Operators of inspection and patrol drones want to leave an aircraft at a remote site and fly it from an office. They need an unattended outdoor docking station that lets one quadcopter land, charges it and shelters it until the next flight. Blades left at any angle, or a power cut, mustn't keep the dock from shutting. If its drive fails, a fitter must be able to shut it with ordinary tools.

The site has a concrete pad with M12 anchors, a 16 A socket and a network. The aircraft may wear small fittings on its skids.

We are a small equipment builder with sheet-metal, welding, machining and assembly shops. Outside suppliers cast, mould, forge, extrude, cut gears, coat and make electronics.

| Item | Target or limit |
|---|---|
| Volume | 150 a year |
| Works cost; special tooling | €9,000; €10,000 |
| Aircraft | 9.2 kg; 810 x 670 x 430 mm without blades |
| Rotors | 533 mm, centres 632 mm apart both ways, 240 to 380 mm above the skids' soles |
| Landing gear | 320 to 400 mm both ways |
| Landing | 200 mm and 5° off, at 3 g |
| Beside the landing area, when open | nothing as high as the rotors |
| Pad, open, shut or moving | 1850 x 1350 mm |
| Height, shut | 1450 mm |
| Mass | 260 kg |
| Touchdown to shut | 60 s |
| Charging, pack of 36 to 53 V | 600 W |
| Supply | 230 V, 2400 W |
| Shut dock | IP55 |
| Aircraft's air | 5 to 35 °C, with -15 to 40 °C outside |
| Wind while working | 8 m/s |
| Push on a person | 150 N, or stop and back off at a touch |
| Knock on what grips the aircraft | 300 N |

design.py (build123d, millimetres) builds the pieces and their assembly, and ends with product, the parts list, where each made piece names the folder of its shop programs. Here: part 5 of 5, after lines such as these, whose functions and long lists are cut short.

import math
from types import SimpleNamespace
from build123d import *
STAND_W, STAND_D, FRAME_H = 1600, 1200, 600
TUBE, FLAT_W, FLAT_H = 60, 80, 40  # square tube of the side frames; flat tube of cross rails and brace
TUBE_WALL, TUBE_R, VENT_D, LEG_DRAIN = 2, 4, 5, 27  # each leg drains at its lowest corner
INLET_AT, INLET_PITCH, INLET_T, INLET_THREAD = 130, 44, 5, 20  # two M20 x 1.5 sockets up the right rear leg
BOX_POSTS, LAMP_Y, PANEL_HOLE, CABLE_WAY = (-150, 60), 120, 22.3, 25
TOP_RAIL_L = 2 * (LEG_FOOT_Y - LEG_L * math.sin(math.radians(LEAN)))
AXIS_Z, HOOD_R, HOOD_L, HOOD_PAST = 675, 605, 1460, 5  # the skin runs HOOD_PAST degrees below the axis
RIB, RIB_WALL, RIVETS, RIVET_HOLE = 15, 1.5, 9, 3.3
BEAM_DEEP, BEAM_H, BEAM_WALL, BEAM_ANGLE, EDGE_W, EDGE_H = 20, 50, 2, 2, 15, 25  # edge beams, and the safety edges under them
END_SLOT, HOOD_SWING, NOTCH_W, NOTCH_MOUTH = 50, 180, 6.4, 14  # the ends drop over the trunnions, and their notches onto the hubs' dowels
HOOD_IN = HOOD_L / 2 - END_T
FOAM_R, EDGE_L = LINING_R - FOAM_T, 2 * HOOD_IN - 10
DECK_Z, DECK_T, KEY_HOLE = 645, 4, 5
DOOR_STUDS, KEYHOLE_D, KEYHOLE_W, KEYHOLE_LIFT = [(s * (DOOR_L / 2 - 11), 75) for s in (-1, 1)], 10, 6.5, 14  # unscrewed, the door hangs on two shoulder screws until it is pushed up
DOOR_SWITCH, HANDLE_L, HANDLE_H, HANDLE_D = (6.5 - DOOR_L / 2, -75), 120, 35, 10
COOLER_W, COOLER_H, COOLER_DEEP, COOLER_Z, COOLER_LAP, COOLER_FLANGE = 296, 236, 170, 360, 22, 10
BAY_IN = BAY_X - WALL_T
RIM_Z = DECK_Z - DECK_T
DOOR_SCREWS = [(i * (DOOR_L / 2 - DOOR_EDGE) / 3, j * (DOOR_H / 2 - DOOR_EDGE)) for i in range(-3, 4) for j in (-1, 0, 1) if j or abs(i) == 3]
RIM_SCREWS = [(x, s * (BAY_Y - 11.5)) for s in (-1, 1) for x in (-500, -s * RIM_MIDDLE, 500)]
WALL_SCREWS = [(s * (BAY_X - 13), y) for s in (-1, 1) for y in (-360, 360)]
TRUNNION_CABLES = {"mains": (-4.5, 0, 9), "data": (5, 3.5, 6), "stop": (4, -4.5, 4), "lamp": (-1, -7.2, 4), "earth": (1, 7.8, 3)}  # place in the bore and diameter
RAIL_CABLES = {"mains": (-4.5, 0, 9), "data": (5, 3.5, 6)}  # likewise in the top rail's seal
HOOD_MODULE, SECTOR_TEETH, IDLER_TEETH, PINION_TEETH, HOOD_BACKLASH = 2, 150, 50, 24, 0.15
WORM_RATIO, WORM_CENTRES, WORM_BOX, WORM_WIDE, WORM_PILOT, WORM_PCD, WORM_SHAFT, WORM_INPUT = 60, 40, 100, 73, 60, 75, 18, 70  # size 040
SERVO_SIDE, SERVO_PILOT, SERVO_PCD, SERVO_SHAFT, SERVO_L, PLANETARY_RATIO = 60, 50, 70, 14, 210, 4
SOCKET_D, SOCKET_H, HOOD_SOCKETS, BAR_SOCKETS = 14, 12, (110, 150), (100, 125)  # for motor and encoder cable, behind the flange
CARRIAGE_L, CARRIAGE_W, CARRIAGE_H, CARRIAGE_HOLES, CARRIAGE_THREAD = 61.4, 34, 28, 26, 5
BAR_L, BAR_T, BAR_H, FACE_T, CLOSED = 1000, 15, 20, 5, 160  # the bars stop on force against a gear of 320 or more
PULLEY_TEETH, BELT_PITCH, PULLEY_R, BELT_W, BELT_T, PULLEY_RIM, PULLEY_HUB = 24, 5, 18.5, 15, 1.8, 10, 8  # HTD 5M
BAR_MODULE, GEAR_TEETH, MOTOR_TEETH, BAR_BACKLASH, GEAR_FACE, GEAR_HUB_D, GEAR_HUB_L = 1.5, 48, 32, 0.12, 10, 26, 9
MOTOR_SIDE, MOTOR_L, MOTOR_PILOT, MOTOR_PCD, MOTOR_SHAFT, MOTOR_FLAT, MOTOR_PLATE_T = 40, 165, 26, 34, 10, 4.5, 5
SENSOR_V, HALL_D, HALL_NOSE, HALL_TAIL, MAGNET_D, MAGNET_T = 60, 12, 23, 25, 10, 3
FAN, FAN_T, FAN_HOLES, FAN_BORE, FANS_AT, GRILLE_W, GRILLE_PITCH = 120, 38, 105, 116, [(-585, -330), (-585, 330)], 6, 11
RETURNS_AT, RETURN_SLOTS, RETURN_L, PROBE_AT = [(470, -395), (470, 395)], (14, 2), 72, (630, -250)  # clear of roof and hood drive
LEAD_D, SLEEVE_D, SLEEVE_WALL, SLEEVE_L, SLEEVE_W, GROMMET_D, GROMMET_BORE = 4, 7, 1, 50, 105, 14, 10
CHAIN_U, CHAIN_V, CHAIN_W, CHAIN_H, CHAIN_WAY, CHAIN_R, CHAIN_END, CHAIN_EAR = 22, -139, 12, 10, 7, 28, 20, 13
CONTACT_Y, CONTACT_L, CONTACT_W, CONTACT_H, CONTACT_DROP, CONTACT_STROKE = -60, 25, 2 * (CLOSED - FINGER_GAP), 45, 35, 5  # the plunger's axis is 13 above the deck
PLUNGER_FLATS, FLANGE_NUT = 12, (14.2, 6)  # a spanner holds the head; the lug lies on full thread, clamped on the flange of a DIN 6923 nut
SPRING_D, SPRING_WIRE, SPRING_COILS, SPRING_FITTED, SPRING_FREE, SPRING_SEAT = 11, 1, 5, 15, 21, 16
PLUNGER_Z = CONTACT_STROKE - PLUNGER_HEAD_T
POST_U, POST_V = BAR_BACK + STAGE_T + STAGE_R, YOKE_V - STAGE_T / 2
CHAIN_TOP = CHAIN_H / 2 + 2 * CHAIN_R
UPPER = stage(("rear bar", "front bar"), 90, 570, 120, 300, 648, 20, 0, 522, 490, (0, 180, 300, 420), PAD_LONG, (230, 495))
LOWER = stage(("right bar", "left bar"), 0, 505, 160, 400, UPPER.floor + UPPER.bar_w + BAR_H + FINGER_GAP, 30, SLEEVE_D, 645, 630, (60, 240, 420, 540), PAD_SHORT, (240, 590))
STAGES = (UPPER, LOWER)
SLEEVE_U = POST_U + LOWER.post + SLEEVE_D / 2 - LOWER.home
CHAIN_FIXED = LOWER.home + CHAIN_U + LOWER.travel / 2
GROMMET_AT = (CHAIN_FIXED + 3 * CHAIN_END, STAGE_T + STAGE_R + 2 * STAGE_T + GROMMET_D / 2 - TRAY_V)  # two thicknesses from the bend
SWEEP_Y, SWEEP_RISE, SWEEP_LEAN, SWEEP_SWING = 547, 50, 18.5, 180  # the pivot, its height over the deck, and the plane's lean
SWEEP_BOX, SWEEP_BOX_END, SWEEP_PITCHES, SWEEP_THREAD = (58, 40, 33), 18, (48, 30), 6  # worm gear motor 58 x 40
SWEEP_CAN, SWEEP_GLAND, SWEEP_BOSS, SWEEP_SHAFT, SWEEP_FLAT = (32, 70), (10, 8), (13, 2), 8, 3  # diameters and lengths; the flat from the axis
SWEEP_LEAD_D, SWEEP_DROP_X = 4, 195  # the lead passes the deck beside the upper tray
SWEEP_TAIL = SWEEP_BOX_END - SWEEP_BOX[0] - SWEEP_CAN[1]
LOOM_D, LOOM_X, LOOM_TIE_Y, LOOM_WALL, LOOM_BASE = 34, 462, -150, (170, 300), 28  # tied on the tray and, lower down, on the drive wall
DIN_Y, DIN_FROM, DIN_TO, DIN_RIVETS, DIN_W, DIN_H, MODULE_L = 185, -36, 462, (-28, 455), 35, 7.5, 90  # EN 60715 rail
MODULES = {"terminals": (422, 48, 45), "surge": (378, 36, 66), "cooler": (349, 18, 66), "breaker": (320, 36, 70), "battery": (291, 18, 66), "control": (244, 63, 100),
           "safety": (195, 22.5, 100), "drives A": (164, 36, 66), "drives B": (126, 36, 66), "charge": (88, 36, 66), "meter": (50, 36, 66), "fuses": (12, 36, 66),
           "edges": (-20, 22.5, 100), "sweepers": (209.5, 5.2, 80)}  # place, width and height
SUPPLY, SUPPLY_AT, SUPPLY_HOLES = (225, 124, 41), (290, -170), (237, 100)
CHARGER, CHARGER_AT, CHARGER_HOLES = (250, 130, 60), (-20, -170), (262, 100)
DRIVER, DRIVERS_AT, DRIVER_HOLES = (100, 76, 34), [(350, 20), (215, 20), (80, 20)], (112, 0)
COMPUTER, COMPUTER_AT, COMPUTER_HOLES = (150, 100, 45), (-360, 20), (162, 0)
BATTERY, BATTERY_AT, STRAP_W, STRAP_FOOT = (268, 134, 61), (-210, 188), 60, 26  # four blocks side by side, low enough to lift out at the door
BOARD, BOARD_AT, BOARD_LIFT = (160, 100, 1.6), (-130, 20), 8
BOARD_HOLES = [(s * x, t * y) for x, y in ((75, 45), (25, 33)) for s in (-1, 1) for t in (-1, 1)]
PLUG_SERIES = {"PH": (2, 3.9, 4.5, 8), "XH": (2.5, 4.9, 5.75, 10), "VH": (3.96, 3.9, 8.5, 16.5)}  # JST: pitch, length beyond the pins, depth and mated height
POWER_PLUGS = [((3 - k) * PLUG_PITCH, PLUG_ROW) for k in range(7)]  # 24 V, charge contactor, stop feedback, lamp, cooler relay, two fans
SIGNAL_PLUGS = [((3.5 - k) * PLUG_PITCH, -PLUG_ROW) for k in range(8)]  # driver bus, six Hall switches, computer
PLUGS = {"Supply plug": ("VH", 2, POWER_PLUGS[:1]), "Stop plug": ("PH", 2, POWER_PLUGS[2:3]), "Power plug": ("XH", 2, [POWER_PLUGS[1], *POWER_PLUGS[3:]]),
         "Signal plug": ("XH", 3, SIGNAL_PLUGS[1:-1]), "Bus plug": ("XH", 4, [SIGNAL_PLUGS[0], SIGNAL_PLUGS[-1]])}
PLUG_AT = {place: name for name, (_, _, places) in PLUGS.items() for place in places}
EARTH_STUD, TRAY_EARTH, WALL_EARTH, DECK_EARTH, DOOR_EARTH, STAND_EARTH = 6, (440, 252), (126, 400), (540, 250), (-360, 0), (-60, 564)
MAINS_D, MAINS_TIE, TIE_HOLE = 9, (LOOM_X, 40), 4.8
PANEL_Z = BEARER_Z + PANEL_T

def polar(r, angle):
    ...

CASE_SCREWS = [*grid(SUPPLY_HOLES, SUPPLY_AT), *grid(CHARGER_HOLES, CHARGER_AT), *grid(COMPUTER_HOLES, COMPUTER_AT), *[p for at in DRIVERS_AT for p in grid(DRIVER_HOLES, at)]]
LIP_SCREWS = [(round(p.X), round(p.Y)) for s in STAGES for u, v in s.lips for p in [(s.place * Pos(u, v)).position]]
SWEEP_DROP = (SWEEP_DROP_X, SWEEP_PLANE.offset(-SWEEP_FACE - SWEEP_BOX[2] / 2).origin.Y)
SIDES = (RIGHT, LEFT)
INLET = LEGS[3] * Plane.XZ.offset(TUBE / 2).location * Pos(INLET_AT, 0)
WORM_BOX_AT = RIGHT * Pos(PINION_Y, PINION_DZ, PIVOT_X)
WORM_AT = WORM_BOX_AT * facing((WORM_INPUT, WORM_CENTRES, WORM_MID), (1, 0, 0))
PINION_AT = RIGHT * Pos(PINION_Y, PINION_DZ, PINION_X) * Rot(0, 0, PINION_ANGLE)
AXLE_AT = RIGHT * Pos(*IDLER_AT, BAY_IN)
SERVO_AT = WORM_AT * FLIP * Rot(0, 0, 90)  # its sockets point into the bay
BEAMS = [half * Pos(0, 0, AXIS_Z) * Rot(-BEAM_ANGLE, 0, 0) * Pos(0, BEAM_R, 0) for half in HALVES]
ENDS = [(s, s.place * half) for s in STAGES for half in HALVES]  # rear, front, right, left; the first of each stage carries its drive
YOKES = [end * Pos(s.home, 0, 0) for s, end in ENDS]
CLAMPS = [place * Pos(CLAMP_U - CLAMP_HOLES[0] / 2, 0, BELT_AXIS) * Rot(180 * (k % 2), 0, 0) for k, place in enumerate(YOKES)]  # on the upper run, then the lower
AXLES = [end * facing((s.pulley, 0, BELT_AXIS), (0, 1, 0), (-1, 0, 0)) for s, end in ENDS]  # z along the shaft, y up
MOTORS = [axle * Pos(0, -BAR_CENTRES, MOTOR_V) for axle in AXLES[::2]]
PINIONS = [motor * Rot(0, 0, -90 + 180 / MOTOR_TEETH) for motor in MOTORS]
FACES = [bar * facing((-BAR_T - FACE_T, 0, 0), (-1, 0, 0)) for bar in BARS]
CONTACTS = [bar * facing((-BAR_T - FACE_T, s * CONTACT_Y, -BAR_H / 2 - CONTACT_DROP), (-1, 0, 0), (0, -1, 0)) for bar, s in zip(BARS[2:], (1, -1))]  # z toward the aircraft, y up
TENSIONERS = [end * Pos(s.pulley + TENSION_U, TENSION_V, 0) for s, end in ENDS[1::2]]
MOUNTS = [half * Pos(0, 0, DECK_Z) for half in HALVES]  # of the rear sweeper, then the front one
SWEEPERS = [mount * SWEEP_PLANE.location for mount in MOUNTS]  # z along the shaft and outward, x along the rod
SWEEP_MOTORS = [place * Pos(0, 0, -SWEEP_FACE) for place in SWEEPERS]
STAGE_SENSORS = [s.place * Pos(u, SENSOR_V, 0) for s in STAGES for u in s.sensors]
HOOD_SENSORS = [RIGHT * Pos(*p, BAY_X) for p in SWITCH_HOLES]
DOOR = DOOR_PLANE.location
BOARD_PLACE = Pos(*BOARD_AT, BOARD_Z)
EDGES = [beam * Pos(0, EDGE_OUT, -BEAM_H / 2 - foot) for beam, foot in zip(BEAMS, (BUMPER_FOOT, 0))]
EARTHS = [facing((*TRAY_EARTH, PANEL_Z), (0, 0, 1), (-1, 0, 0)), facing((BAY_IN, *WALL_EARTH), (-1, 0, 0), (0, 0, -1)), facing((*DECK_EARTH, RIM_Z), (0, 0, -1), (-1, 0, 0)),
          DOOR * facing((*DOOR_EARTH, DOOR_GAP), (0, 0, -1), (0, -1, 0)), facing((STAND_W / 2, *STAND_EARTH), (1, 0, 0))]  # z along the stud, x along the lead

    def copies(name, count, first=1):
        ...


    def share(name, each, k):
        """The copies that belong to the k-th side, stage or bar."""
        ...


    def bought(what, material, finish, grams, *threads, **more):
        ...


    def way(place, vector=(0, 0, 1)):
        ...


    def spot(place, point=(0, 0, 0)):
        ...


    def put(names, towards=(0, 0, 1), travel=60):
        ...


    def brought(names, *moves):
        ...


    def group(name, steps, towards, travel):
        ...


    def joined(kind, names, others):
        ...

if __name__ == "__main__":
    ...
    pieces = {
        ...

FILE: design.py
        "Backup battery": bought("sealed lead-acid battery pack 48 V 3.2 Ah with 15 A fuse", "ABS", "black plastic", 5200),
        "Supply plug": bought("keyed board connector JST VH with its plug, 2 ways, 10 A", "PA6", "white plastic", 1.6),
        "Stop plug": bought("keyed board connector JST PH with its plug, 2 ways, 2 A", "PA6", "white plastic", 0.3),
        "Bus plug": bought("keyed board connector JST XH with its plug, 4 ways, 3 A", "PA6", "white plastic", 0.9),
        "Power plug": bought("keyed board connector JST XH with its plug, 2 ways, 3 A", "PA6", "white plastic", 0.5),
        "Signal plug": bought("keyed board connector JST XH with its plug, 3 ways, 3 A", "PA6", "white plastic", 0.7)}

    # What moves, and how
    UP, DOWN, REARWARD, OUT = (0, 0, 1), (0, 0, -1), (0, 1, 0), [way(side) for side in SIDES]
    BAR_NAMES = [name for s in STAGES for name in s.bars]
    LEVELS, KINDS = ("Upper", "Lower"), ("Push", "Contact")
    back = lambda vector: [-v for v in vector]
    yoke_of = lambda k: f"{LEVELS[k // 2]} yoke-{k % 2 + 1}"
    bar_of = lambda k: f"{KINDS[k // 2]} bar-{k % 2 + 1}"
    carriages_of = lambda k: share(f"{LEVELS[k // 2]} carriage", 2, k % 2)
    shaft_of = lambda k: f"{('Drive', 'Idler')[k % 2]} shaft-{k // 2 + 1}"
    block_of = lambda k: f"{('Bearing', 'Idler')[k % 2]} block-{k // 2 + 1}"
    PUSHERS = ("Contact block-1", "Left contact block-1")
    wheel_of = lambda k: f"{LEVELS[k // 2].lower()} {('pulley', 'idler')[k % 2]}"
    bodies = {
        "frame": [],
        "hood": ["Hood skin-1", "Middle rib-1", "Sector gear-1", "Stop arm-1", "Blade bumper-1", *copies("Hood rivet", 2 * RIVETS), *copies("Hood screw", 12), *copies("Housing screw", 8),
                 *[c for name in ("Hood foam", "End safety edge", "Housing dowel", "Hood dowel", "Sector screw") for c in copies(name, 4)],
                 *[c for name in ("Hood end", "Hood rim", "End rib", "Edge beam", "Safety edge", "Blade ramp", "Blade liner", "Hood valve", "Hub disc", "Hub housing", "Pivot bearing outer ring",
                                  "Sector dowel", "Sector magnet", "Arm screw") for c in copies(name, 2)]],
        "hood idler": ["Hood idler-1", "Idler bush-1"],
        "hood pinion": ["Worm wheel-1", "Hood pinion-1", "Pinion grub-1"],
        "hood worm": ["Worm-1", "Hood servo shaft-1"],
        "hood motor": ["Hood servo rotor-1"]}
    joints = [
        {"name": "hood", "type": "hinge", "on": "frame", "moves": "hood", "at": [0, 0, AXIS_Z], "axis": OUT[0], "range": [0, HOOD_SWING]},
        *[{"name": name, "type": "hinge", "on": "frame", "moves": name, "at": spot(place), "axis": way(place)}
          for name, place in (("hood idler", AXLE_AT), ("hood pinion", WORM_BOX_AT), ("hood worm", WORM_AT), ("hood motor", WORM_AT))]]
    couples = [
        {"follows": "hood idler", "drive": "hood", "ratio": -SECTOR_TEETH / IDLER_TEETH, "between": ["Hood idler-1", "Sector gear-1"]},
        {"follows": "hood pinion", "drive": "hood idler", "ratio": -IDLER_TEETH / PINION_TEETH, "between": ["Hood pinion-1", "Hood idler-1"]},
        {"follows": "hood worm", "drive": "hood pinion", "ratio": WORM_RATIO, "between": ["Worm-1", "Worm wheel-1"], "unit": True},
        {"follows": "hood motor", "drive": "hood worm", "ratio": PLANETARY_RATIO, "between": ["Hood servo rotor-1", "Hood servo shaft-1"], "unit": True}]
    # Hood: 0.64 N m x 1500 at 42% gives 400 N m; the driver limits it to the worm gearbox's 36 N m x 6.25 at 92%. Its weight asks under 100 N m.
    drives = [{"joint": "hood", "by": ["Hood servo-1", "Hood servo shaft-1"], "rated": 200, "peak": 205, "speed": 12, "brake": True}]
    # The worm locks itself and the brake backs it: they hold the hood on either buffer, and against the wind's 16 N m
    stops = [{"joint": "hood", "at": at, "between": ["Stop arm-1", f"Hood buffer-{k}"]} for k, at in ((1, 0), (2, HOOD_SWING))]
    springs = []
    for k, (s, end) in enumerate(ENDS):
        name, belt = BAR_NAMES[k], f"{LEVELS[k // 2]} belt-1"
        bodies[name] = [yoke_of(k), bar_of(k), *carriages_of(k), f"Bar face-{k + 1}", f"Belt block-{k + 1}", f"Belt plate-{k + 1}", *share("Carriage screw", 8, k), *share("Block screw", 2, k),
                        *share("Clamp screw", 4, k), *share("Bar screw", 4, k), f"Face screw-{k + 1}"]
        bodies[wheel_of(k)] = [shaft_of(k), f"Pulley-{k + 1}", f"Circlip-{k + 1}", f"Set screw-{k + 1}", *share("Pulley bearing inner ring", 2, k)]
        joints += [{"name": name, "type": "slide", "on": "frame", "moves": name, "at": spot(YOKES[k], (0, 0, CARRIAGE_H)), "axis": way(end, (1, 0, 0)), "range": [0, s.travel]},
                   {"name": wheel_of(k), "type": "hinge", "on": "frame", "moves": wheel_of(k), "at": spot(AXLES[k]), "axis": way(s.place, (0, 1, 0))}]
        stops += [{"joint": name, "at": at, "between": [carriages_of(k)[0], share("Rail stop", 4, k)[j]]} for j, at in enumerate((0, s.travel))]
        if k % 2:
            couples += [{"follows": name, "drive": BAR_NAMES[k - 1], "ratio": 1, "between": [f"Belt block-{k + 1}", f"Belt block-{k}"], "belt": belt},
                        {"follows": wheel_of(k), "drive": wheel_of(k - 1), "between": [f"Pulley-{k + 1}", f"Pulley-{k}"], "belt": belt}]
        else:
            j, motor = k // 2 + 1, f"{LEVELS[k // 2].lower()} motor"
            bodies[name] += [f"Yoke magnet-{j}"]
            bodies[wheel_of(k)] += [f"Pulley gear-{j}", f"Set screw-{j + 4}"]
            bodies[motor] = [f"Bar servo shaft-{j}", f"Motor gear-{j}", f"Set screw-{j + 6}"]
            joints += [{"name": motor, "type": "hinge", "on": "frame", "moves": motor, "at": spot(MOTORS[j - 1]), "axis": way(AXLES[k])}]
            couples += [{"follows": wheel_of(k), "drive": name, "ratio": 360 / (PULLEY_TEETH * BELT_PITCH), "between": [f"Pulley-{k + 1}", f"Belt block-{k + 1}"], "belt": belt},
                        {"follows": motor, "drive": wheel_of(k), "ratio": -GEAR_TEETH / MOTOR_TEETH, "between": [f"Motor gear-{j}", f"Pulley gear-{j}"]}]
            # 0.32 N m x 10 x 1.5 at 90% on a pitch radius of 19.1 gives 226 N for both bars. Over the whole stroke the driver holds it to 150 N, the usual limit against
            # crushing; the aircraft slides on its shoes with 30 N. Bars that stall short of it draw back and try again.
            drives += [{"joint": name, "by": [f"Bar servo-{j}", f"Bar servo shaft-{j}"], "rated": 150, "peak": 150, "speed": 50}]

    for k, (name, place) in enumerate(zip(("right contact", "left contact"), CONTACTS)):
        bar, block_k, plunger_k = BAR_NAMES[k + 2], PUSHERS[k], f"Contact plunger-{k + 1}"
        bodies[bar] += [block_k, f"Contact spring-{k + 1}", *share("Contact screw", 2, k), f"Lead sleeve-{k + 1}", f"Chain end-{k + 1}", *share("Chain screw", 2, k + 2)]
        bodies[name] = [plunger_k, f"Flange nut-{k + 1}", f"Ring terminal-{k + 1}", f"Lock nut-{k + 1}"]
        joints += [{"name": name, "type": "slide", "on": bar, "moves": name, "at": spot(place), "axis": back(way(place)), "range": [0, CONTACT_STROKE]}]
        stops += [{"joint": name, "at": 0, "between": [f"Flange nut-{k + 1}", block_k]}, {"joint": name, "at": CONTACT_STROKE, "between": [plunger_k, block_k]}]
        springs += [{"copy": f"Contact spring-{k + 1}", "from": [bar, spot(place, (0, 0, -SPRING_SEAT))], "to": [name, spot(place, (0, 0, PLUNGER_Z))]}]
    SWEEPER_NAMES = ("rear sweeper", "front sweeper")
    for n, (name, place) in enumerate(zip(SWEEPER_NAMES, SWEEPERS), 1):
        bodies[name] = [f"{piece}-{n}" for piece in ("Sweeper motor shaft", "Sweeper hub", "Sweeper grub", "Sweeper rod", "Rod plug")]
        joints += [{"name": name, "type": "hinge", "on": "frame", "moves": name, "at": spot(place), "axis": way(place), "range": [0, SWEEP_SWING], "after": {"hood": HOOD_SWING}}]
        # The driver limits the torque, to spare blades and fingers, and goes slowly, so that no rotor is flicked round. The worm holds the rod where it lies.
        drives += [{"joint": name, "by": [f"Sweeper motor-{n}", f"Sweeper motor shaft-{n}"], "rated": 1.5, "peak": 1.5, "speed": 15}]
    BRUSH_COPIES = [*copies("Upper brush", 4), *copies("Lower brush", 4)]
    bends = [*[[name, yoke_of(k // 2)] for k, name in enumerate(BRUSH_COPIES)], ["Lower brush-1", "Lead sleeve-1"], ["Lower brush-3", "Lead sleeve-2"],
             *[[f"Hub seal-{n}", f"Hood end-{n}"] for n in (1, 2)]]

    # Steel is MIG welded and aluminium TIG welded; glue is a polyurethane adhesive, or contact cement on rubber and foam
    RAILS, WALL_COPIES, RIBS = copies("Side rail", 2), ["Drive wall-1", "Cooler wall-1"], [*copies("End rib", 2), "Middle rib-1"]
    LEG_COPIES, PLATES = [*copies("Leg", 3), "Inlet leg-1"], ["Drive plate-1", "Pivot plate-1"]
    joins = [
        *[j for rail in RAILS for j in joined("weld", [*copies("Cross rail", 2), "Long brace-1"], rail)],
        *joined("weld", copies("Short brace", 2), "Long brace-1"), *joined("weld", copies("Short brace", 2), RAILS),
        *joined("weld", LEG_COPIES, [*RAILS, *RAILS[::-1]]), *joined("weld", LEG_COPIES, ["Cable rail-1", "Top rail-1", "Top rail-1", "Cable rail-1"]),
        *joined("weld", copies("Anchor plate", 4), ["Cross rail-1"] * 2 + ["Cross rail-2"] * 2),
        *joined("weld", copies("Pivot pad", 2), ["Cable rail-1", "Top rail-1"]), *joined("weld", "Inlet plate-1", "Inlet leg-1"),
        *joined("weld", [*copies("Box nut", 2), "Weld stud-1"], "Cable rail-1"),
        *joined("press", copies("Tube plug", 4), RAILS), *joined("press", copies("Saddle dowel", 4), ["Pivot pad-1"] * 2 + ["Pivot pad-2"] * 2),
        *joined("weld", [*WALL_COPIES, *copies("Bearer", 2)], "Bay shell-1"), *joined("weld", PLATES, WALL_COPIES),
        *joined("weld", copies("Stop shelf", 2), "Drive wall-1"),
        *joined("press", [*copies("Rim nut", 6), *copies("Door post", len(DOOR_SCREWS + DOOR_STUDS))], "Bay shell-1"),
        *joined("press", copies("Bearer nut", 4), ["Bearer-2"] * 2 + ["Bearer-1"] * 2),
        *joined("press", copies("Earth stud", 4), ["Electrical tray-1", "Drive wall-1", "Deck-1", "Service door-1"]),
        *joined("press", [*copies("Wall nut", 2, 3), *share("Guard nut", 4, 0)], "Drive wall-1"),
        *joined("press", [*copies("Wall nut", 2), *copies("Cooler nut", 4), *share("Guard nut", 4, 1)], "Cooler wall-1"),
        *joined("glue", [*copies("Bay foam", 3), "Door gasket-1", *copies("Edge seal", 2)], "Bay shell-1"),
        *joined("glue", copies("End seal", 4), [WALL_COPIES[0]] * 2 + [WALL_COPIES[1]] * 2),
        *joined("glue", copies("Hub seal", 2), copies("Gear guard", 2)), *joined("press", (BORE_PLUGS := ["Cable seal-1", "Trunnion plug-1"]), copies("Trunnion", 2)),
        *joined("press", copies("Sector dowel", 2), "Hub disc-1"), *joined("glue", copies("Sector magnet", 2), "Sector gear-1"),
        *joined("press", copies("Trunnion dowel", 2), PLATES), *joined("press", copies("Trunnion key", 2), copies("Trunnion", 2)),
        *joined("press", "Idler bush-1", "Hood idler-1"), *joined("snap", "Axle circlip-1", "Idler axle-1"),
        *[j for k in range(2) for j in joined("press", share("Housing dowel", 2, k) + share("Hood dowel", 2, k), f"Hub disc-{k + 1}")],
        *[j for k in range(2) for j in joined("weld", [f"Inner cheek-{k + 1}", f"Outer cheek-{k + 1}"], f"Arch band-{k + 1}")],
        *joined("press", copies("Pivot bearing outer ring", 2), copies("Hub housing", 2)), *joined("snap", copies("Trunnion circlip", 2), copies("Trunnion", 2)),
        *joined("glue", copies("Hood end", 2), copies("Hub disc", 2)),  # only bedded in a sealant that doesn't set, so the hood lifts off with its screws out
        *[j for beam in copies("Edge beam", 2) for j in joined("weld", RIBS, beam)],
        *joined("weld", copies("Hood rim", 2), copies("Hood end", 2)),
        *joined("glue", [*RIBS, *copies("Edge beam", 2), *copies("Hood foam", 4)], "Hood skin-1"),
        *[j for k in range(2) for j in joined("glue", [RIBS[k], *copies("Edge beam", 2), "Hood skin-1"], f"Hood end-{k + 1}")],
        *joined("glue", copies("Safety edge", 2), ["Blade bumper-1", "Edge beam-2"]), *joined("glue", copies("End safety edge", 4), ["Hood end-1"] * 2 + ["Hood end-2"] * 2),
        *joined("glue", ["Blade bumper-1", *copies("Blade ramp", 2)], "Edge beam-1"), *joined("glue", copies("Blade liner", 2), ["Hood foam-1", "Hood foam-2", "Hood foam-4", "Hood foam-3"]),
        *joined("glue", copies("Loom tie", 2), ["Electrical tray-1", "Drive wall-1"]), *joined("press", copies("Guide dowel", 4), ["Idler guide-1"] * 2 + ["Idler guide-2"] * 2),
        *joined("press", (FLANGE_FIXINGS := [*copies("Tray pin", 2), *copies("Roof post", 4), *copies("Tray nut", 2, 3)]), "Electrical tray-1"),
        *joined("snap", copies("Hood valve", 2), "Hood skin-1"),
        *joined("press", copies("Sweeper stud", 4), "Deck-1"), *joined("press", copies("Rod plug", 2), copies("Sweeper rod", 2)),
        *joined("glue", copies("Sweeper rod", 2), copies("Sweeper hub", 2)),  # two-part epoxy
        *joined("snap", "Mains tie-1", "Electrical tray-1"), *joined("weld", copies("Lead sleeve", 2), copies("Lower yoke", 2)), *joined("glue", BRUSH_COPIES, "Deck-1"),
        *joined("press", share("Lip nut", 8, 0), "Upper tray-1"), *joined("press", share("Lip nut", 8, 1), "Lower tray-1"),
        *joined("glue", copies("Yoke magnet", 2), [yoke_of(0), yoke_of(2)]),
        *[j for k in range(4) for j in joined("press", share("Pulley bearing inner ring", 2, k), shaft_of(k))],
        *joined("snap", copies("Circlip", 4), [shaft_of(k) for k in range(4)]),
        *joined("press", (TRAY_NUTS := [*copies("Tray nut", 2), *copies("Case nut", len(CASE_SCREWS)), *copies("Board post", len(BOARD_HOLES))]), "Electrical tray-1"),
        *joined("snap", (DIN_COPIES := ["Mains terminals-1", "Breaker-1", "Surge protector-1", "Control supply-1", "Safety relay-1", "Charge fuses-1", "Edge receiver-1",
                                        "Cooler relay-1", "Battery switch-1", "Charge meter-1", "Sweeper terminals-1", *copies("Contactor", 3)]), "DIN rail-1"),
        # The sockets are soldered, and their plugs pull out
        *joined("solder", (PLUG_COPIES := [c for name, (_, _, places) in PLUGS.items() for c in copies(name, len(places))]), "Interlock board-1")]

    # Order of assembly
    def stud_step(k):
        return put(f"Earth stud-{k + 1}", back(way(EARTHS[k])), 20)

    def earth_steps(k):
        return [put(f"{name}-{k + 3}", way(EARTHS[k]), 20) for name in ("Ring terminal", "Lock nut")]

    def wall_steps(k, nuts):
        return [put(WALL_COPIES[k]), put(share("Guard nut", 4, k) + nuts, back(OUT[k]), 10), put(PLATES[k], back(OUT[k]))]

    def pivot_steps(k, more):
        inward, n = back(OUT[k]), k + 1
        bearing_steps = [put(f"Hub housing-{n}"), put([f"Pivot bearing {part} ring-{n}" for part in ("outer", "inner")], OUT[k], 40)]
        hub_steps = [put(f"Hub disc-{n}"), *more, put(share("Housing dowel", 2, k), inward, 25), put(share("Hood dowel", 2, k), OUT[k], 25),
                     *group(f"bearing {n}", bearing_steps, inward, 40), put(share("Housing screw", 4, k), inward, 50)]
        rings = [[put(name, OUT[k], 100)] * (k == 0) for name in copies("Support ring", 2)]
        return [put(f"Trunnion dowel-{n}", inward, 25), put(f"Trunnion-{n}", inward, 140), put(share("Trunnion screw", 6, k), inward, 30), *rings[0],
                *group(f"hub {n}", hub_steps, OUT[k], 130), *rings[1], put(f"Trunnion circlip-{n}", OUT[k], 70), put(f"Trunnion collar-{n}", OUT[k], 70), put(f"Trunnion key-{n}", DOWN, 15),
                put(BORE_PLUGS[k], OUT[k], 20)]

    def guard_steps(k):
        return [*group(f"guard {k + 1}", [put(f"Gear guard-{k + 1}"), put(f"Hub seal-{k + 1}", OUT[k], 15)], DOWN, 160), put(share("Guard screw", 4, k), OUT[k], 20)]

    def arch_steps(k):
        steps = [put(f"Inner cheek-{k + 1}"), put(f"Arch band-{k + 1}", OUT[k]), put(f"Outer cheek-{k + 1}", OUT[k])]
        return [*group(f"arch {k + 1}", steps, UP, 300),
                *[put(names, back(OUT[k]), 70) for names in (share("Cheek screw", 2, k), share("Cover post", 2, k), f"Trunnion cover-{k + 1}", share("Cover screw", 2, k))]]

    def axle_steps(k):
        along, j = way(AXLES[k]), k // 2 + 1
        bearing = lambda n: [f"Pulley bearing {part} ring-{2 * k + n}" for part in ("outer", "inner")]
        steps = [put(block_of(k)), *group(wheel_of(k) + " shaft", [put(shaft_of(k)), put(bearing(1), along, 60)], back(along), 70), put(bearing(2), along, 35),
                 put(f"Circlip-{k + 1}", along, 30), put(f"Pulley-{k + 1}", back(along), 40), put(f"Set screw-{k + 1}", UP, 20)]
        if k % 2:
            inward = way(TENSIONERS[j - 1], (-1, 0, 0))
            steps += [*group(f"guide {j}", [put(f"Idler guide-{j}"), put(share("Guide dowel", 2, j - 1), DOWN, 20)], along, 30), put(share("Guide screw", 2, j - 1), along, 40)]
            fixing = [put(f"Idler strip-{j}", DOWN, 20), put(share("Idler screw", 2, j - 1), UP, 70),
                      put(f"Tension spring-{j}", inward, 15), put(f"Spring seat-{j}", inward, 15), put(share("Seat screw", 2, j - 1), DOWN, 20)]
        else:
            steps += [put(f"Motor plate-{j}", along, 40), put(share("Plate screw", 2, j - 1), along, 30), put(f"Pulley gear-{j}", along, 30), put(f"Set screw-{j + 4}", UP, 20)]
            fixing = [put(share("Foot screw", 2, j - 1), DOWN, 25)]
        return [*group(wheel_of(k) + " unit", steps, UP, 80), *fixing]

    def yoke_steps(k):
        side = way(CLAMPS[k])
        steps = [put(yoke_of(k)), *[put(f"Lead sleeve-{k - 1}")] * (k >= 2), put(f"Belt block-{k + 1}", side, 30), put(share("Block screw", 2, k), back(side), 20)]
        steps += [put(f"Yoke magnet-{k // 2 + 1}", DOWN, 10)] * (k % 2 == 0)
        fixing = [put(share("Carriage screw", 8, k), UP, 20), *[put(share("Chain screw", 2, k), way(YOKES[k], (0, 1, 0)), 15)] * (k >= 2)]
        return [*group(BAR_NAMES[k] + " yoke", steps, UP, 150), *fixing]

    def stage_steps(j):
        level, s, along = LEVELS[j], STAGES[j], way(AXLES[2 * j])
        steps = [put(f"{level} tray-1"), put(share("Lip nut", 8, j), DOWN, 10),
                 put([f"{level} rail-1", f"{level} carriage-1", f"{level} carriage-4"], UP, 150), put([f"{level} rail-2", f"{level} carriage-2", f"{level} carriage-3"], UP, 150),
                 put(copies(f"{level} strip", 2), DOWN, 20), put(copies("Rail screw", 2 * len(s.screws), 2 * j * len(UPPER.screws) + 1), UP, 30),
                 put(share("Rail stop", 8, j), UP, 20), put(share("Stop screw", 8, j), UP, 40), put(share("Hall switch", 2, j)), put(share("Hall nut", 2, j), DOWN, 40),
                 *axle_steps(2 * j), *axle_steps(2 * j + 1), put([f"Bar servo-{j + 1}", f"Bar servo shaft-{j + 1}"], back(along), 40), put(share("Motor screw", 4, j), along, 25),
                 brought(f"Motor gear-{j + 1}", [20 * v for v in along], (0, 0, -60)), put(f"Set screw-{j + 7}", way(PINIONS[j], (1, 0, 0)), 20)]
        if s is LOWER:
            steps += [put(copies("Grommet", 2), UP, 10), *[put([f"Drag chain-{n}", f"Chain end-{n}"], UP, 200) for n in (1, 2)], put(copies("Chain screw", 4), DOWN, 15)]
        steps += [*yoke_steps(2 * j), *yoke_steps(2 * j + 1), {"put": [f"{level} belt-1"], "in_place": "threaded"},
                  *[put(names, way(CLAMPS[k]), 20) for k in (2 * j, 2 * j + 1) for names in (f"Belt plate-{k + 1}", share("Clamp screw", 4, k))]]
        return [*group(level.lower() + " stage", steps, DOWN, 250), put(share("Deck screw", 8, j), UP, 25)]

    def bar_steps(k):
        inward = way(FACES[k])
        steps = [put(bar_of(k)), put(f"Bar face-{k + 1}", way(FACES[k], (1, 0, 0)), BAR_L + 10), put(f"Face screw-{k + 1}", inward, 25)]
        if k >= 2:
            j = k - 1
            steps += [put(PUSHERS[j - 1], DOWN), put(share("Contact screw", 2, j - 1), DOWN, 60), put(f"Contact spring-{j}", inward, 25), put(f"Contact plunger-{j}", inward, 55),
                      *[put(name, back(inward), 20) for name in (f"Flange nut-{j}", f"Ring terminal-{j}", f"Lock nut-{j}")]]
        return [*group(BAR_NAMES[k] + " unit", steps, *((inward, 60) if k >= 2 else (OUT[0], BAR_L + 200))), put(share("Bar screw", 4, k), back(inward), 25)]

    def sweeper_steps(k):
        n, outward = k + 1, way(SWEEPERS[k])
        return [put(f"Sweeper bracket-{n}", UP, 20), put(share("Sweeper nut", 2, k), UP, 20), put(f"Deck grommet-{n}", UP, 10),
                brought([f"Sweeper motor-{n}", f"Sweeper motor shaft-{n}"], way(SWEEPERS[k], (0, 0, -40)), (0, 0, 100)), put(share("Sweeper screw, thread lock", 4, k), outward, 20)]

    def rod_steps(k):
        n, along = k + 1, way(SWEEPERS[k], (1, 0, 0))
        steps = [put(f"Sweeper hub-{n}"), put(f"Sweeper rod-{n}", along, 35), put(f"Rod plug-{n}", along, 15)]
        return [*group(SWEEPER_NAMES[k] + " unit", steps, way(SWEEPERS[k]), 25), put(f"Sweeper grub-{n}", back(along), 20)]

    door_way, inlet_way = way(DOOR), way(INLET)
    sector_steps = [put("Sector gear-1"), put(["Stop arm-1", *copies("Sector magnet", 2)], OUT[1], 30), put(copies("Arm screw", 2), OUT[0], 40)]
    drive_steps = [put(["Worm gearbox-1", "Worm wheel-1", "Worm-1"]), put(["Hood servo-1", "Hood servo shaft-1", "Hood servo rotor-1"], way(WORM_AT)), put(copies("Servo screw", 4), way(WORM_AT), 25)]
    door_steps = [put("Service door-1"), stud_step(3), *earth_steps(3), put("Door handle-1", door_way, 20), put(copies("Handle screw", 2), back(door_way), 20)]
    bay_steps = [
        put("Bay shell-1"), put(copies("Door post", len(DOOR_SCREWS + DOOR_STUDS)), back(door_way), 20),
        *[step for k in range(2) for step in group(f"bearer {k + 1}", [put(f"Bearer-{k + 1}"), put(share("Bearer nut", 2, 1 - k), DOWN, 10)], UP, 350)],
        *group("right wall", [*wall_steps(0, []), stud_step(1), put(copies("Stop shelf", 2), OUT[0])], OUT[0], 60),
        *group("left wall", wall_steps(1, copies("Cooler nut", 4)), OUT[1], 60),
        *[brought(names, (0, 0, -10), (s * x, s * y, 0), (0, 0, 60)) for k, s in enumerate((1, -1)) for names, x, y in ((share("Rim nut", 3, k), 0, 40), (share("Wall nut", 2, k), 40, 0))],
        put("Bay foam-1", (0, 1, 1), 30), put("Bay foam-2", (0, 1, 0), 60), put("Bay foam-3", (0, -1, 0), 60),  # the lower mats are bent in under the bearers
        *earth_steps(1), put("Door gasket-1", door_way, 20), put(copies("Drain", 2), DOWN, 20), put(copies("Drain nut", 2), UP, 20),
        put(["Door switch-1", *copies("Door stud", 2)], door_way, 35), put("Door switch nut-1", back(door_way), 35), put("Band plug-1", (0, 1, 0), 10),
        put("Idler axle-1", OUT[0], 40), put("Axle nut-1", OUT[1], 30), put(copies("Hall switch", 2, 5), OUT[0], 40), put(copies("Hall nut", 2, 5), OUT[1], 25),
        put(copies("Hood buffer", 2)), put(copies("Shelf screw", 2), DOWN, 30),
        {"group": "hood drive", "steps": drive_steps}, brought("@hood drive", (-90, 0, 0), (0, -60, 0), (0, 0, 200)),
        put(copies("Gearbox screw", 4), OUT[0], 30), put("Hood pinion-1", OUT[0], 40), put("Pinion grub-1", way(PINION_AT, (1, 0, 0)), 20),
        *group("idler", [put("Hood idler-1"), put("Idler bush-1", OUT[1], 25)], OUT[0], 40), put("Axle circlip-1", OUT[0], 15),
        *pivot_steps(0, [put(copies("Sector dowel", 2), OUT[1], 25), *group("sector", sector_steps, OUT[1], 60), put(copies("Sector screw", 4), OUT[1], 30)]),
        *pivot_steps(1, []), *guard_steps(1), put("Loom tie-2", OUT[1], 20),
        put("Cooler-1", OUT[1], 200), put(copies("Cooler screw", 4), OUT[1], 25),
        put("Edge seal-1", (0, 1, 0), 20), put("Edge seal-2", (0, -1, 0), 20), *[put(share("End seal", 2, k), OUT[k], 20) for k in range(2)]]
    electrics_steps = [
        put("Electrical tray-1"), put(TRAY_NUTS, DOWN, 15), put(FLANGE_FIXINGS[:4], REARWARD, 15), put(FLANGE_FIXINGS[4:], back(REARWARD), 15), stud_step(0), *earth_steps(0),
        put("DIN rail-1"), put(copies("Rail rivet", 2), UP, 15), put(DIN_COPIES),
        put(["Drive supply-1", "Charger-1", "Computer-1", "Backup battery-1", *copies("Servo driver", 3)]), put(copies("Case screw", len(CASE_SCREWS)), UP, 70),
        put("Battery strap-1", UP, 130), put([*copies("Tray screw", 2, 5), "Mains tie-1", "Loom tie-1"], UP, 20),
        *group("board", [put("Interlock board-1"), put(PLUG_COPIES, UP, 15)], UP, 30), put(copies("Board screw", len(BOARD_HOLES)), UP, 15),
        put(copies("Tray bracket", 2, 3), REARWARD, 20), put(copies("Tray screw", 2, 11), REARWARD, 20),
        # The loom is connected with the tray standing behind the dock; then the roof goes on
        put("Drip roof-1", UP, 170), put(copies("Tray screw", 2, 7), back(REARWARD), 20), put(copies("Tray screw", 2, 9), REARWARD, 20)]
    hood_steps = [
        put("Edge beam-1"), put(RIBS), put("Edge beam-2", DOWN), put("Hood skin-1", OUT[0], HOOD_L),
        *[put(name, (0, 2 * (k > 1) - 1, -1), 60) for k, name in enumerate(copies("Hood foam", 4))], brought(copies("Blade liner", 2), (0, -8, -30), (0, 0, -HOOD_R - 60)),
        put(copies("Blade ramp", 2), (0, -1, 0), 30), put("Blade bumper-1", way(BEAMS[0], DOWN), 30), *[put(f"Safety edge-{k + 1}", way(BEAMS[k], DOWN), 80) for k in range(2)],
        put(copies("Hood valve", 2), UP, 15),
        *[step for k in range(2) for step in (*group(f"hood cap {k + 1}", [put(f"Hood end-{k + 1}"), put(f"Hood rim-{k + 1}")], OUT[k], 60), put(share("Hood rivet", RIVETS, k), OUT[k], 15))]]
    order = [
        put(RAILS[0]), put([*copies("Cross rail", 2), "Long brace-1"], OUT[1]), put(RAILS[1], OUT[1]), put(copies("Short brace", 2)), put(copies("Anchor plate", 4)),
        put(LEG_COPIES), put(["Cable rail-1", "Top rail-1"], UP, 80), put(copies("Pivot pad", 2)), put("Inlet plate-1", inlet_way),
        put([*copies("Box nut", 2), "Weld stud-1"], OUT[0], 20), put("Rail grommet-1", OUT[0], 10), *earth_steps(4),
        put(share("Tube plug", 2, 0), (0, -1, 0), 30), put(share("Tube plug", 2, 1), (0, 1, 0), 30), put(["Mains inlet-1", "Data inlet-1"], inlet_way, 20),
        put(copies("Saddle dowel", 4), UP, 25), put(copies("Saddle", 2)),
        *group("bay", bay_steps, UP, 650), put(copies("Saddle cap", 2)), put(copies("Saddle bolt", 4), UP, 110),
        put(copies("Tray bracket", 2), UP, 20), put(copies("Tray screw", 2), UP, 20),
        *group("deck module", [put("Deck-1"), stud_step(2), put(copies("Sweeper stud", 4), DOWN, 20), *earth_steps(2), put(copies("Fan", 2), DOWN), put(copies("Fan screw", 8), UP, 25),
                               put(BRUSH_COPIES, DOWN, 10), put("Deck plug-1", UP, 10), put("Air probe-1", UP, 35), put("Probe nut-1", DOWN, 30), *sweeper_steps(0), *sweeper_steps(1),
                               *stage_steps(0), *stage_steps(1), *[step for k in range(4) for step in bar_steps(k)]], UP, 300),
        put(copies("Deck screw", len(RIM_SCREWS + WALL_SCREWS), len(LIP_SCREWS) + 1), UP, 25),
        *arch_steps(0), *arch_steps(1), *guard_steps(0), *rod_steps(0), *rod_steps(1),
        *group("hood unit", hood_steps, UP, 200), *[put(names, OUT[k], travel) for k in range(2) for names, travel in ((share("Hood screw", 6, k), 20), (share("End safety edge", 2, k), 8))],
        put(copies("Cover post", 4, 5), OUT[0], 20),
        *group("stop box", [put("Side box-1"), put("Stop button-1", (0, 1, 0), 25), put("Stop contacts-1", (0, -1, 0), 25), put("Warning lamp-1"), put("Lamp nut-1", DOWN, 35)], OUT[0], 60),
        put("Pivot cover-1", UP, 110), put(copies("Cover screw", 4, 5), OUT[0], 20),
        *group("electrics", electrics_steps, REARWARD, 900), put(copies("Tray screw", 2, 3), UP, 20),
        {"group": "door", "steps": door_steps}, brought("@door", way(DOOR, (0, KEYHOLE_LIFT, 0)), way(DOOR, (0, 0, 30))), put(copies("Door screw", len(DOOR_SCREWS)), door_way, 20)]

    def lead(d, finish, *corners, body="frame"):
        """A cable along straight runs, which turns each corner on a radius of three diameters."""
        points = [Vector(*p) for p in corners]
        ways = [(b - a).normalized() for a, b in zip(points, points[1:])]
        through = [(points[0], ways[0])]
        for p, a, b in zip(points[1:], ways, ways[1:]):
            run = 3.05 * d * math.tan(math.radians(a.get_angle(b)) / 2)
            through += [(p - a * run, a), (p + b * run, b)]
        through += [(points[-1], ways[-1])]
        return {"d": d, "finish": finish, "through": [[body, [round(v, 2) for v in p], [round(v, 4) for v in w]] for p, w in through]}

    def wire(d, finish, high, *plan):
        """A cable that lies at one height over the electrical tray."""
        return lead(d, finish, *[(x, y, PANEL_Z + high) for x, y in plan])

    def plug_run(plug, high):
        series = PLUGS[PLUG_AT[plug]][0]
        x, y, z = spot(BOARD_PLACE, (*plug, BOARD[2] + PLUG_SERIES[series][-1]))
        return [(x, y, z), (x, y, PANEL_Z + high)]

    def from_plug(plug, high, *corners):
        start, (x, y, z) = plug_run(plug, high)
        return lead(4, SIGNAL, start, (x, y, z), *[(x if c[0] is None else c[0], y if c[1] is None else c[1], c[2] if len(c) > 2 else z) for c in corners])

    def trunnion_run(name, outside, inside, lane, low):
        """From the side box through the right trunnion, and down the end wall."""
        y, z, _ = TRUNNION_CABLES[name]
        return [(outside, y, AXIS_Z + z), (inside, y, AXIS_Z + z), (inside, y, 610), (656, lane, 570), (656, lane, low)]

    def leg_run(name, u, x, outside):
        """From an inlet up the leg, along the top rail and through its seal, in which it may already turn upward."""
        y, z, d = RAIL_CABLES[name]
        turned_by = max(3 * d - (outside - STAND_W / 2 + TUBE_WALL / 2), 0)
        z += FRAME_H - TUBE / 2 - turned_by**2 / (6 * d)
        return [spot(INLET, (u, 0, INLET_T - 9)), spot(INLET, (u, 0, u / 3 - TUBE / 2 - 5)), (x, TOP_RAIL_L / 2 - 2, z), (x, y, z), (outside, y, z)]

    def nested(sizes, r):
        """Places of leads side by side round the inside of a circle; the first lies at the bottom."""
        halves = [math.degrees(math.asin(d / (2 * r - d))) for d in sizes]
        return [polar(r - d / 2, 2 * sum(halves[:k]) + halves[k] - halves[0] - 90) for k, d in enumerate(sizes)]

    def loom_run(across, up):
        """A lead's corners in the loom: along the tray's right edge, over its front flange, back along the drive wall in a drip loop, and up."""
        r, (tie, low) = LOOM_D / 2 + 1, LOOM_WALL
        spine = [Vector(*p) for p in ((LOOM_X, LOOM_TIE_Y + 30, PANEL_Z + r), (LOOM_X, LOOM_TIE_Y - 45, PANEL_Z + r), (LOOM_X, -245, 377), (LOOM_X, -308, 377), (560, -308, 377),
                                      (BAY_IN - r, -205, low), (BAY_IN - r, tie + 70, low), (BAY_IN - r, tie + 70, low + 70))]
        ways = [(b - a).normalized() for a, b in zip(spine, spine[1:])]
        corners = [spine[0] + Vector(across, 0, up)]
        for p, a, b in zip(spine[1:], ways, ways[1:]):
            corners.append(corners[-1] + a * ((p - corners[-1]).dot(a + b) / a.dot(a + b)))
        return [tuple(p) for p in corners]

    def loomed(leads):
        """Each lead that leaves the tray: its diameter, finish, corners on the tray and corners in the bay. The loom joins the two."""
        names = sorted(leads, key=lambda name: -leads[name][0])
        sizes, outer, core, laid = [leads[name][0] for name in names], 16, 24, {}
        inside = LOOM_D / 2 - MAINS_D
        for name, place in zip(names, nested(sizes[:outer], LOOM_D / 2) + nested(sizes[outer:core], inside) + nested(sizes[core:], inside - sizes[outer])):
            (d, finish, tray, bay), run = leads[name], loom_run(*place)
            laid[name] = lead(d, finish, *tray, (run[0][0], *tray[-1][1:]), *run, (*run[-1][:2], bay[0][2]), *bay)
        return laid

    def charge_run(k):
        """Over the roof, through the lower tray and into the drag chain."""
        end, rise = ENDS[k + 2][1], GROMMET_AT[0] + 3
        x, y, _ = spot(end, (rise, GROMMET_AT[1], 0))
        return [(510, y, 410), (510, y, 485), (x, y, 485),
                *[spot(end, (*p, CHAIN_H / 2)) for p in ((rise, GROMMET_AT[1]), (CHAIN_FIXED + CHAIN_END + 6, CHAIN_V), (LOWER.home + CHAIN_U, CHAIN_V))]]

    def charge_lead(k, fixed):
        """On round the drag chain, and up the sleeve to the contact."""
        end, low, axis = ENDS[k + 2][1], CHAIN_H / 2, LOWER.bar_w - CONTACT_DROP
        bend, behind = LOWER.home + CHAIN_U, CONTACT_L + FLANGE_NUT[1] + 3.2
        rolled = [["frame", spot(end, (bend - dx, CHAIN_V, low + dz)), way(end, to)] for dx, dz, to in ((CHAIN_R, CHAIN_R, (0, 0, 1)), (0, 2 * CHAIN_R, (1, 0, 0)))]
        moving = lead(LEAD_D, "", *[spot(YOKES[k + 2], p) for p in (
            (CHAIN_U + CHAIN_END, CHAIN_V, CHAIN_TOP), (SLEEVE_U, CHAIN_V, CHAIN_TOP), (SLEEVE_U, CHAIN_V, CHAIN_TOP + 19), (SLEEVE_U, -POST_V, SLEEVE_W - 7),
            (SLEEVE_U, -POST_V, axis + 21), (SLEEVE_U, 22 - POST_V, axis + 21), (CLOSED + behind - LOWER.home, -94, axis))], spot(CONTACTS[k], (18, 0, -behind)), body=BAR_NAMES[k + 2])
        return {**fixed, "through": fixed["through"] + rolled + moving["through"]}

    def sweeper_run(k):
        """Up through the deck, and into the motor's tail."""
        tail = spot(SWEEP_MOTORS[k], (SWEEP_TAIL - SWEEP_GLAND[1], 0, -SWEEP_BOX[2] / 2))
        x, y, _ = spot(MOUNTS[k], (*SWEEP_DROP, 0))
        return [(x, y, 600), (x, y, tail[2]), tail]

    def earth_run(k):
        return [spot(EARTHS[k], (u, 0, 3.2)) for u in (18, 32)]

    def module_run(x, out, *heights):
        """Out of a module's front terminal, and up."""
        return [(x, FRONT, PANEL_Z + heights[0]), *[(x, FRONT - out, PANEL_Z + high) for high in heights]]

    MAINS, DC, SIGNAL, MOTOR, EARTH = "black rubber", "red plastic", "grey plastic", "orange plastic", "#8fb821 plastic"
    X = {name: at for name, (at, _, _) in MODULES.items()}
    FRONT, REAR, LANE_A, LANE_B = DIN_Y - MODULE_L / 2, DIN_Y + MODULE_L / 2, 100, -60
    DRIVER_X, DRIVER_IN, DRIVER_OUT = [x for x, _ in DRIVERS_AT], DRIVERS_AT[0][1] + DRIVER[1] / 2, DRIVERS_AT[0][1] - DRIVER[1] / 2
    SUPPLY_END, CHARGER_SIDE, COMPUTER_SIDE = SUPPLY_AT[0] + SUPPLY[0] / 2, CHARGER_AT[1] + CHARGER[1] / 2, COMPUTER_AT[1] + COMPUTER[1] / 2
    POLES = BATTERY_AT[1] + BATTERY[1] / 2 - 12
    tails = [spot(place, (0, 0, -HALL_TAIL)) for place in STAGE_SENSORS + HOOD_SENSORS]
    hood_sockets = [spot(SERVO_AT, (SERVO_SIDE / 2 + SOCKET_H, 0, -z)) for z in HOOD_SOCKETS]

    upper_sockets, lower_sockets = ([spot(place, (MOTOR_SIDE / 2 + SOCKET_H, 0, -z)) for z in BAR_SOCKETS] for place in MOTORS)
    # 230 V, 11 A at most, from the site's 16 A breaker: inlet, terminals, surge protector, and only then the 16 A RCBO, which a surge to earth therefore doesn't trip;
    #   behind it drive supply, charger, and through its relay the cooler (3 x 1.5 mm2).
    #   Tray, bay, deck, door and stand each have an earth lead (2.5 mm2) from a stud of their own to the PE terminals, the stand's through the trunnion;
    #   hood and covers hold only 24 V or sheathed cable.
    # 48 V, 12.5 A: drive supply, two drive contactors in series, three servo drivers (2.5 mm2). Behind its lockable switch, the battery shuts the hood in a power cut.
    #   Each driver has a motor cable (1.5 mm2) and an encoder cable; the hood's motor cable also carries its brake, from the driver's brake output.
    # 24 V, 5 A, from the 48 V: safety relay, edge receiver, computer, interlock board and sweepers.
    #   The stop button or the door switch opens the safety relay, which drops both drive contactors, checks their mirror contacts and tells the board;
    #   when it closes again, nothing moves before a new command.
    #   The relay's third contact feeds the sweeper terminals, where the board's bus ends too; one lead (4 x 0.25 mm2) takes both to each sweeper's built-in driver and encoder.
    #   The board lets the sweepers move only while the hood's Hall switch says open, and the hood shut on an aircraft only when both encoders have gone from end to end.
    #   The safety edges don't cut the power. The three edges of the hood's front half, and those of its rear half, each share a radio sender; the receiver's
    #   two outputs go to the hood driver's safe-direction inputs, which bar the way toward the pressed edge: the hood stops and runs back 10 degrees.
    #   The board reads the six Hall switches, each set by its two nuts, and switches lamp, fans, charge contactor and cooler relay; the cooler runs only
    #   while the hood is shut, and so clear of its louvres, and its thermostat feels the aircraft's room through the air probe. Drivers, charger and meter are on the board's RS-485 bus.
    # 52.8 V, 19 A: charger, 25 A fuses, charge contactor, meter, and one 4 mm2 lead to each side bar's contact. The contactor closes only when the bars
    #   grip and the meter reads a pack of 36 to 53 V the right way round; it opens when the current has fallen to 1 A. The pack's own data come by radio.
    # Radio link, RTK base, camera, wind and rain sensors stand on the site's mast, and reach the computer through the data inlet
    # Every lead between tray and bay runs in one loom, with about 800 of free length between its ties, so that the tray comes right out without a wire being undone.
    motor_runs = [[[(535 - 10 * k, 250, 400), (535 - 10 * k, 250, 460), (535 - 10 * k, *hood_sockets[k][1:]), hood_sockets[k]],
                   [(512, 320 + 10 * k, 420), (512, 320 + 10 * k, 505), (upper_sockets[k][0], 320 + 10 * k, 505), (upper_sockets[k][0], 385, upper_sockets[k][2]), upper_sockets[k]],
                   [(535, lower_sockets[k][1], 415), (535, *lower_sockets[k][1:]), lower_sockets[k]]] for k in range(2)]
    hall_runs = [[(*tails[3][:2], 440), tails[3]],
                 [(515, SENSOR_V, 420), (515, SENSOR_V, 466), (*tails[2][:2], 466), tails[2]],
                 [(524, 305, 445), (524, 305, 500), (tails[1][0], 305, 500), (*tails[1][:2], 500), tails[1]],
                 [(524, 295, 450), (524, 295, 531), (tails[0][0], 295, 531), (*tails[0][:2], 531), tails[0]],
                 *[[(654, y, 475 + 6 * k), (654, y, 545), (632, y, 575), (632, y, z), (x, y, z)] for k, (x, y, z) in enumerate(tails[4:])]]
    sweeper_runs = [[(504, 345, 462), (504, 345, 600)], [(508, -290, 436), (508, -440, 535), (-SWEEP_DROP_X, -440, 535)]]
    earth_runs = [[(BAY_IN - 3.2, WALL_EARTH[0] + 40, 345), (BAY_IN - 3.2, WALL_EARTH[0], 345), earth_run(1)[0]],
                  [(DECK_EARTH[0] - 32, DECK_EARTH[1], 460), *earth_run(2)[::-1]],
                  [(600, 400, 470), (520, 320, 380), spot(EARTHS[3], (32, 0, 50)), *earth_run(3)[::-1]],
                  [*trunnion_run("earth", 820, 643, -24, 465)[::-1], (820, TRUNNION_CABLES["earth"][0], STAND_EARTH[1]), *earth_run(4)[::-1]]]
    LOOM = loomed({
        "mains": (MAINS_D, MAINS, module_run(X["terminals"] - 16, FRONT - LANE_A, MAINS_D / 2 + 1), [*leg_run("mains", -INLET_PITCH / 2, 756, 815), *trunnion_run("mains", 815, 626, -4.5, 425)][::-1]),
        "data": (6, "blue plastic", [(-360, COMPUTER_SIDE, 355), (-360, 112, 355), (-330, 112, 380), (-330, 88, 420)],
                 [*leg_run("data", INLET_PITCH / 2, 765, 812), *trunnion_run("data", 812, 634, 5, 440)][::-1]),
        "cooler": (6, MAINS, module_run(X["cooler"], 30, 42), [(530, 270, 435), (530, 270, 520), (-560, 270, 520), (-560, 270, 450), (-560, COOLER_W / 2, 450)]),
        "stop": (4, SIGNAL, module_run(X["safety"], 24, 48, 78), [(822, 153.5, 556), (815, 4, 556), *trunnion_run("stop", 815, 640, 18, 450)][::-1]),
        "door": (4, SIGNAL, module_run(X["safety"] + 6, 32, 54, 84), [(560, 290, 385), *[spot(DOOR, (*DOOR_SWITCH, z)) for z in (-HALL_TAIL - 20, -HALL_TAIL)]]),
        "lamp": (4, SIGNAL, plug_run(POWER_PLUGS[3], 72), [*trunnion_run("lamp", 818, 637, -16, 457)[::-1], (818, -1, 548), (822, LAMP_Y, 548), (822, LAMP_Y, FRAME_H - 36)]),
        **{f"motor {j} {k}": (d, finish, [(x + 20 * k, y, z) for y, z in ((DRIVER_OUT, 352), (LANE_B + 12, 352), (LANE_B + 12, 404 + 16 * j - 8 * k))], motor_runs[k][j])
           for k, (d, finish) in enumerate(((7, MOTOR), (5, "green plastic"))) for j, x in enumerate(DRIVER_X)},
        **{f"charge {k}": (LEAD_D, finish, module_run(X["meter"] + 9 - 18 * k, 18, 30, 58 + 6 * k), charge_run(k)) for k, finish in enumerate(("red rubber", "black rubber"))},
        **{f"fan {k}": (4, SIGNAL, plug_run(plug, 78 + 6 * k), [(520, 0.72 * y, 430), (520, 0.72 * y, 528), (x, 0.72 * y, 528), (x, 0.72 * y, RIM_Z - FAN_T / 2),
                                                                (x, y - math.copysign(FAN / 2, y), RIM_Z - FAN_T / 2)]) for k, (plug, (x, y)) in enumerate(zip(POWER_PLUGS[5:], FANS_AT))},
        **{f"hall {k}": (4, SIGNAL, plug_run(plug, 56 + 6 * k), run) for k, (plug, run) in enumerate(zip(SIGNAL_PLUGS[1:], hall_runs))},
        **{f"sweeper {k}": (SWEEP_LEAD_D, SIGNAL, module_run(X["sweepers"], 16 + 24 * k, 50 - 6 * k, 78 + 12 * k), [*run, *sweeper_run(k)]) for k, run in enumerate(sweeper_runs)},
        **{f"earth {k}": (3, EARTH, module_run(X["terminals"] + 12 - 5 * k, 12 + 4 * k, 28), run) for k, run in enumerate(earth_runs)}})
    cables = [
        *[charge_lead(k, LOOM.pop(f"charge {k}")) for k in range(2)], *LOOM.values(),
        lead(4, SIGNAL, (*PROBE_AT, DECK_Z - HALL_TAIL), (*PROBE_AT, 520), (-560, PROBE_AT[1], 520), (-560, PROBE_AT[1], 450), (-560, -COOLER_W / 2, 450)),
        *[lead(3, SIGNAL, *[spot(place, (s * x, -3, -EDGE_H / 3)) for x in (HOOD_IN, EDGE_L / 2)], body="hood") for place in EDGES for s in (-1, 1)],
        *[wire(5, MAINS, 20, (a, REAR), (a, REAR + 18), (b, REAR + 18), (b, REAR)) for a, b in ((X["terminals"], X["surge"] + 8), (X["surge"] - 8, X["breaker"]))],
        wire(4, EARTH, 18, (X["surge"], FRONT), (X["surge"], FRONT - 14), (X["terminals"] - 16, FRONT - 14), (X["terminals"] - 16, FRONT)),
        lead(3, EARTH, *earth_run(0), (TRAY_EARTH[0] - 32, REAR, PANEL_Z + 8)),
        wire(5, MAINS, 28, (X["breaker"] - 4, FRONT), (X["breaker"] - 4, FRONT - 18), (X["cooler"], FRONT - 18), (X["cooler"], FRONT)),
        wire(6, MAINS, 16, (X["breaker"] + 10, FRONT), (X["breaker"] + 10, LANE_A + 12), (439, LANE_A + 12), (439, -200), (SUPPLY_END, -200)),
        wire(6, MAINS, 38, (X["breaker"] + 10, FRONT), (X["breaker"] + 10, LANE_A + 4), (439, LANE_A + 4), (439, LANE_B - 22), (70, LANE_B - 22), (70, CHARGER_SIDE)),
        wire(5, DC, 31, (SUPPLY_END, -130), (420, -130), (420, LANE_A - 8), (X["control"] + 18, LANE_A - 8), (X["control"] + 18, FRONT)),
        wire(6, DC, 23, (SUPPLY_END, -150), (426, -150), (426, LANE_A - 8), (X["drives A"], LANE_A - 8), (X["drives A"], FRONT)),
        *[wire(5, DC, 10, (X[a], REAR), (X[a], REAR + 18), (X[b], REAR + 18), (X[b], REAR)) for a, b in (("drives A", "drives B"), ("charge", "meter"))],
        *[wire(5, DC, 10 + 7 * k, (X["drives B"], FRONT), (X["drives B"], LANE_A - 20), (x, LANE_A - 20), (x, DRIVER_IN)) for k, x in enumerate(DRIVER_X)],
        wire(4, DC, 20, (X["control"] - 18, REAR), (X["control"] - 18, REAR + 16), (X["safety"], REAR + 16), (X["safety"], REAR)),
        *[wire(3, finish, high, (x, REAR), (x, REAR + 10), (X["sweepers"], REAR + 10), (X["sweepers"], REAR)) for finish, high, x in ((DC, 46, X["safety"] - 6), (SIGNAL, 15, X["meter"] + 10))],
        wire(4, DC, 26, (X["control"] - 10, REAR), (X["control"] - 10, REAR + 14), (X["edges"], REAR + 14), (X["edges"], REAR)),
        wire(4, SIGNAL, 26, (X["edges"], FRONT), (X["edges"], LANE_A - 12), (DRIVER_X[0] + 30, LANE_A - 12), (DRIVER_X[0] + 30, DRIVER_IN)),
        *[wire(4, SIGNAL, 33 + 5 * k, (X["safety"], REAR), (X["safety"], REAR + 16), (X[name], REAR + 16), (X[name], REAR)) for k, name in enumerate(("drives A", "drives B"))],
        wire(4, DC, 36, (X["control"] - 10, FRONT), (X["control"] - 10, LANE_A), (COMPUTER_AT[0] + 50, LANE_A), (COMPUTER_AT[0] + 50, COMPUTER_SIDE)),
        lead(6, DC, (BATTERY_AT[0] + BATTERY[0] / 2 - 12, POLES, PANEL_Z + BATTERY[2] + 3), (-60, POLES, PANEL_Z + BATTERY[2] + 3), (-30, REAR + 24, 380), (X["battery"], REAR + 24, 376),
             (X["battery"], REAR, 376)),
        wire(6, DC, 30, (X["battery"], FRONT), (X["battery"], LANE_A + 2), (432, LANE_A + 2), (432, SUPPLY_AT[1]), (SUPPLY_END, SUPPLY_AT[1])),
        wire(6, DC, 18, (X["fuses"] - 8, CHARGER_SIDE), (X["fuses"] - 8, FRONT)),
        wire(5, DC, 20, (X["fuses"] + 8, FRONT), (X["fuses"] + 8, FRONT - 18), (X["charge"], FRONT - 18), (X["charge"], FRONT)),
        *[wire(4, SIGNAL, 28, (a - 30, DRIVER_OUT), (a - 30, DRIVER_OUT - 16), (b + 45, DRIVER_OUT - 16), (b + 45, DRIVER_OUT)) for a, b in zip(DRIVER_X, DRIVER_X[1:])],
        wire(4, SIGNAL, 10, (DRIVER_X[2] - 42, DRIVER_OUT), (DRIVER_X[2] - 42, CHARGER_SIDE)), wire(4, SIGNAL, 10, (X["meter"], DRIVER_IN), (X["meter"], FRONT)),
        from_plug(POWER_PLUGS[0], 52, (None, LANE_A), (X["control"] - 20, LANE_A), (X["control"] - 20, FRONT)),
        from_plug(POWER_PLUGS[1], 38, (None, LANE_A + 16), (X["charge"] + 8, LANE_A + 16), (X["charge"] + 8, FRONT)),
        from_plug(POWER_PLUGS[2], 58, (None, LANE_A + 5), (X["safety"], LANE_A + 5), (X["safety"], FRONT)),
        from_plug(POWER_PLUGS[4], 36, (None, LANE_A - 6), (X["cooler"] + 4, LANE_A - 6), (X["cooler"] + 4, FRONT)),
        from_plug(SIGNAL_PLUGS[0], 34, (None, LANE_B + 8), (DRIVER_X[2] - 30, LANE_B + 8, PANEL_Z + 22), (DRIVER_X[2] - 30, DRIVER_OUT, PANEL_Z + 22)),
        from_plug(SIGNAL_PLUGS[7], 34, (COMPUTER_AT[0] + COMPUTER[0] / 2, None))]

    product = {
        "name": "Drone dock with rolling hood",
        "yearly": 150,
        "pieces": pieces,
        "bodies": bodies,
        "joins": joins,
        "joints": joints,
        "stops": stops,
        "couples": couples,
        "drives": drives,
        "tools": [{"on": "Deck-1", "at": [0, 0, DECK_Z], "payload_kg": 9.2}],
        "springs": springs,
        "bends": bends,
        "cables": cables,
        # Housing and sector are centred on a mandrel and screwed to their hub disc, and each trunnion to its plate with its keyway down;
        # the dowel holes are then reamed through both pieces, which stay together as a set
        "tolerances": {"together": [["Hub disc", "Hub housing"], ["Hub disc", "Sector gear"], ["Drive plate", "Trunnion"], ["Pivot plate", "Trunnion"]]},
        "order": order,
        "carries": [{"on": ["Deck-1"], "newtons": 270}],  # an aircraft of 9.2 kg that lands at 3 g
        "show": [{"move": {"hood": HOOD_SWING}, "seconds": 2}, {"move": {"right bar": LOWER.travel, "rear bar": UPPER.travel}, "seconds": 1},
                 {"move": {"rear bar": 0}, "seconds": 0.8}, {"move": {"right bar": 0}, "seconds": 0.8},
                 {"move": {name: SWEEP_SWING for name in SWEEPER_NAMES}, "seconds": 1.2}, {"move": {"hood": 0}, "seconds": 2}],
        "spec": {"size": [None, None, AXIS_Z + HOOD_R], "grams": 200000,
                 "loads": [{"joint": "hood", "newton_metres": 280}, {"on": "Contact bar-1", "newtons": 300, "way": [1, 0, 0]}],  # the torque limiter's 45 N m at the hood; a knock on a bar
                 "volts": 230, "watts": 2400, "ip": 55}}
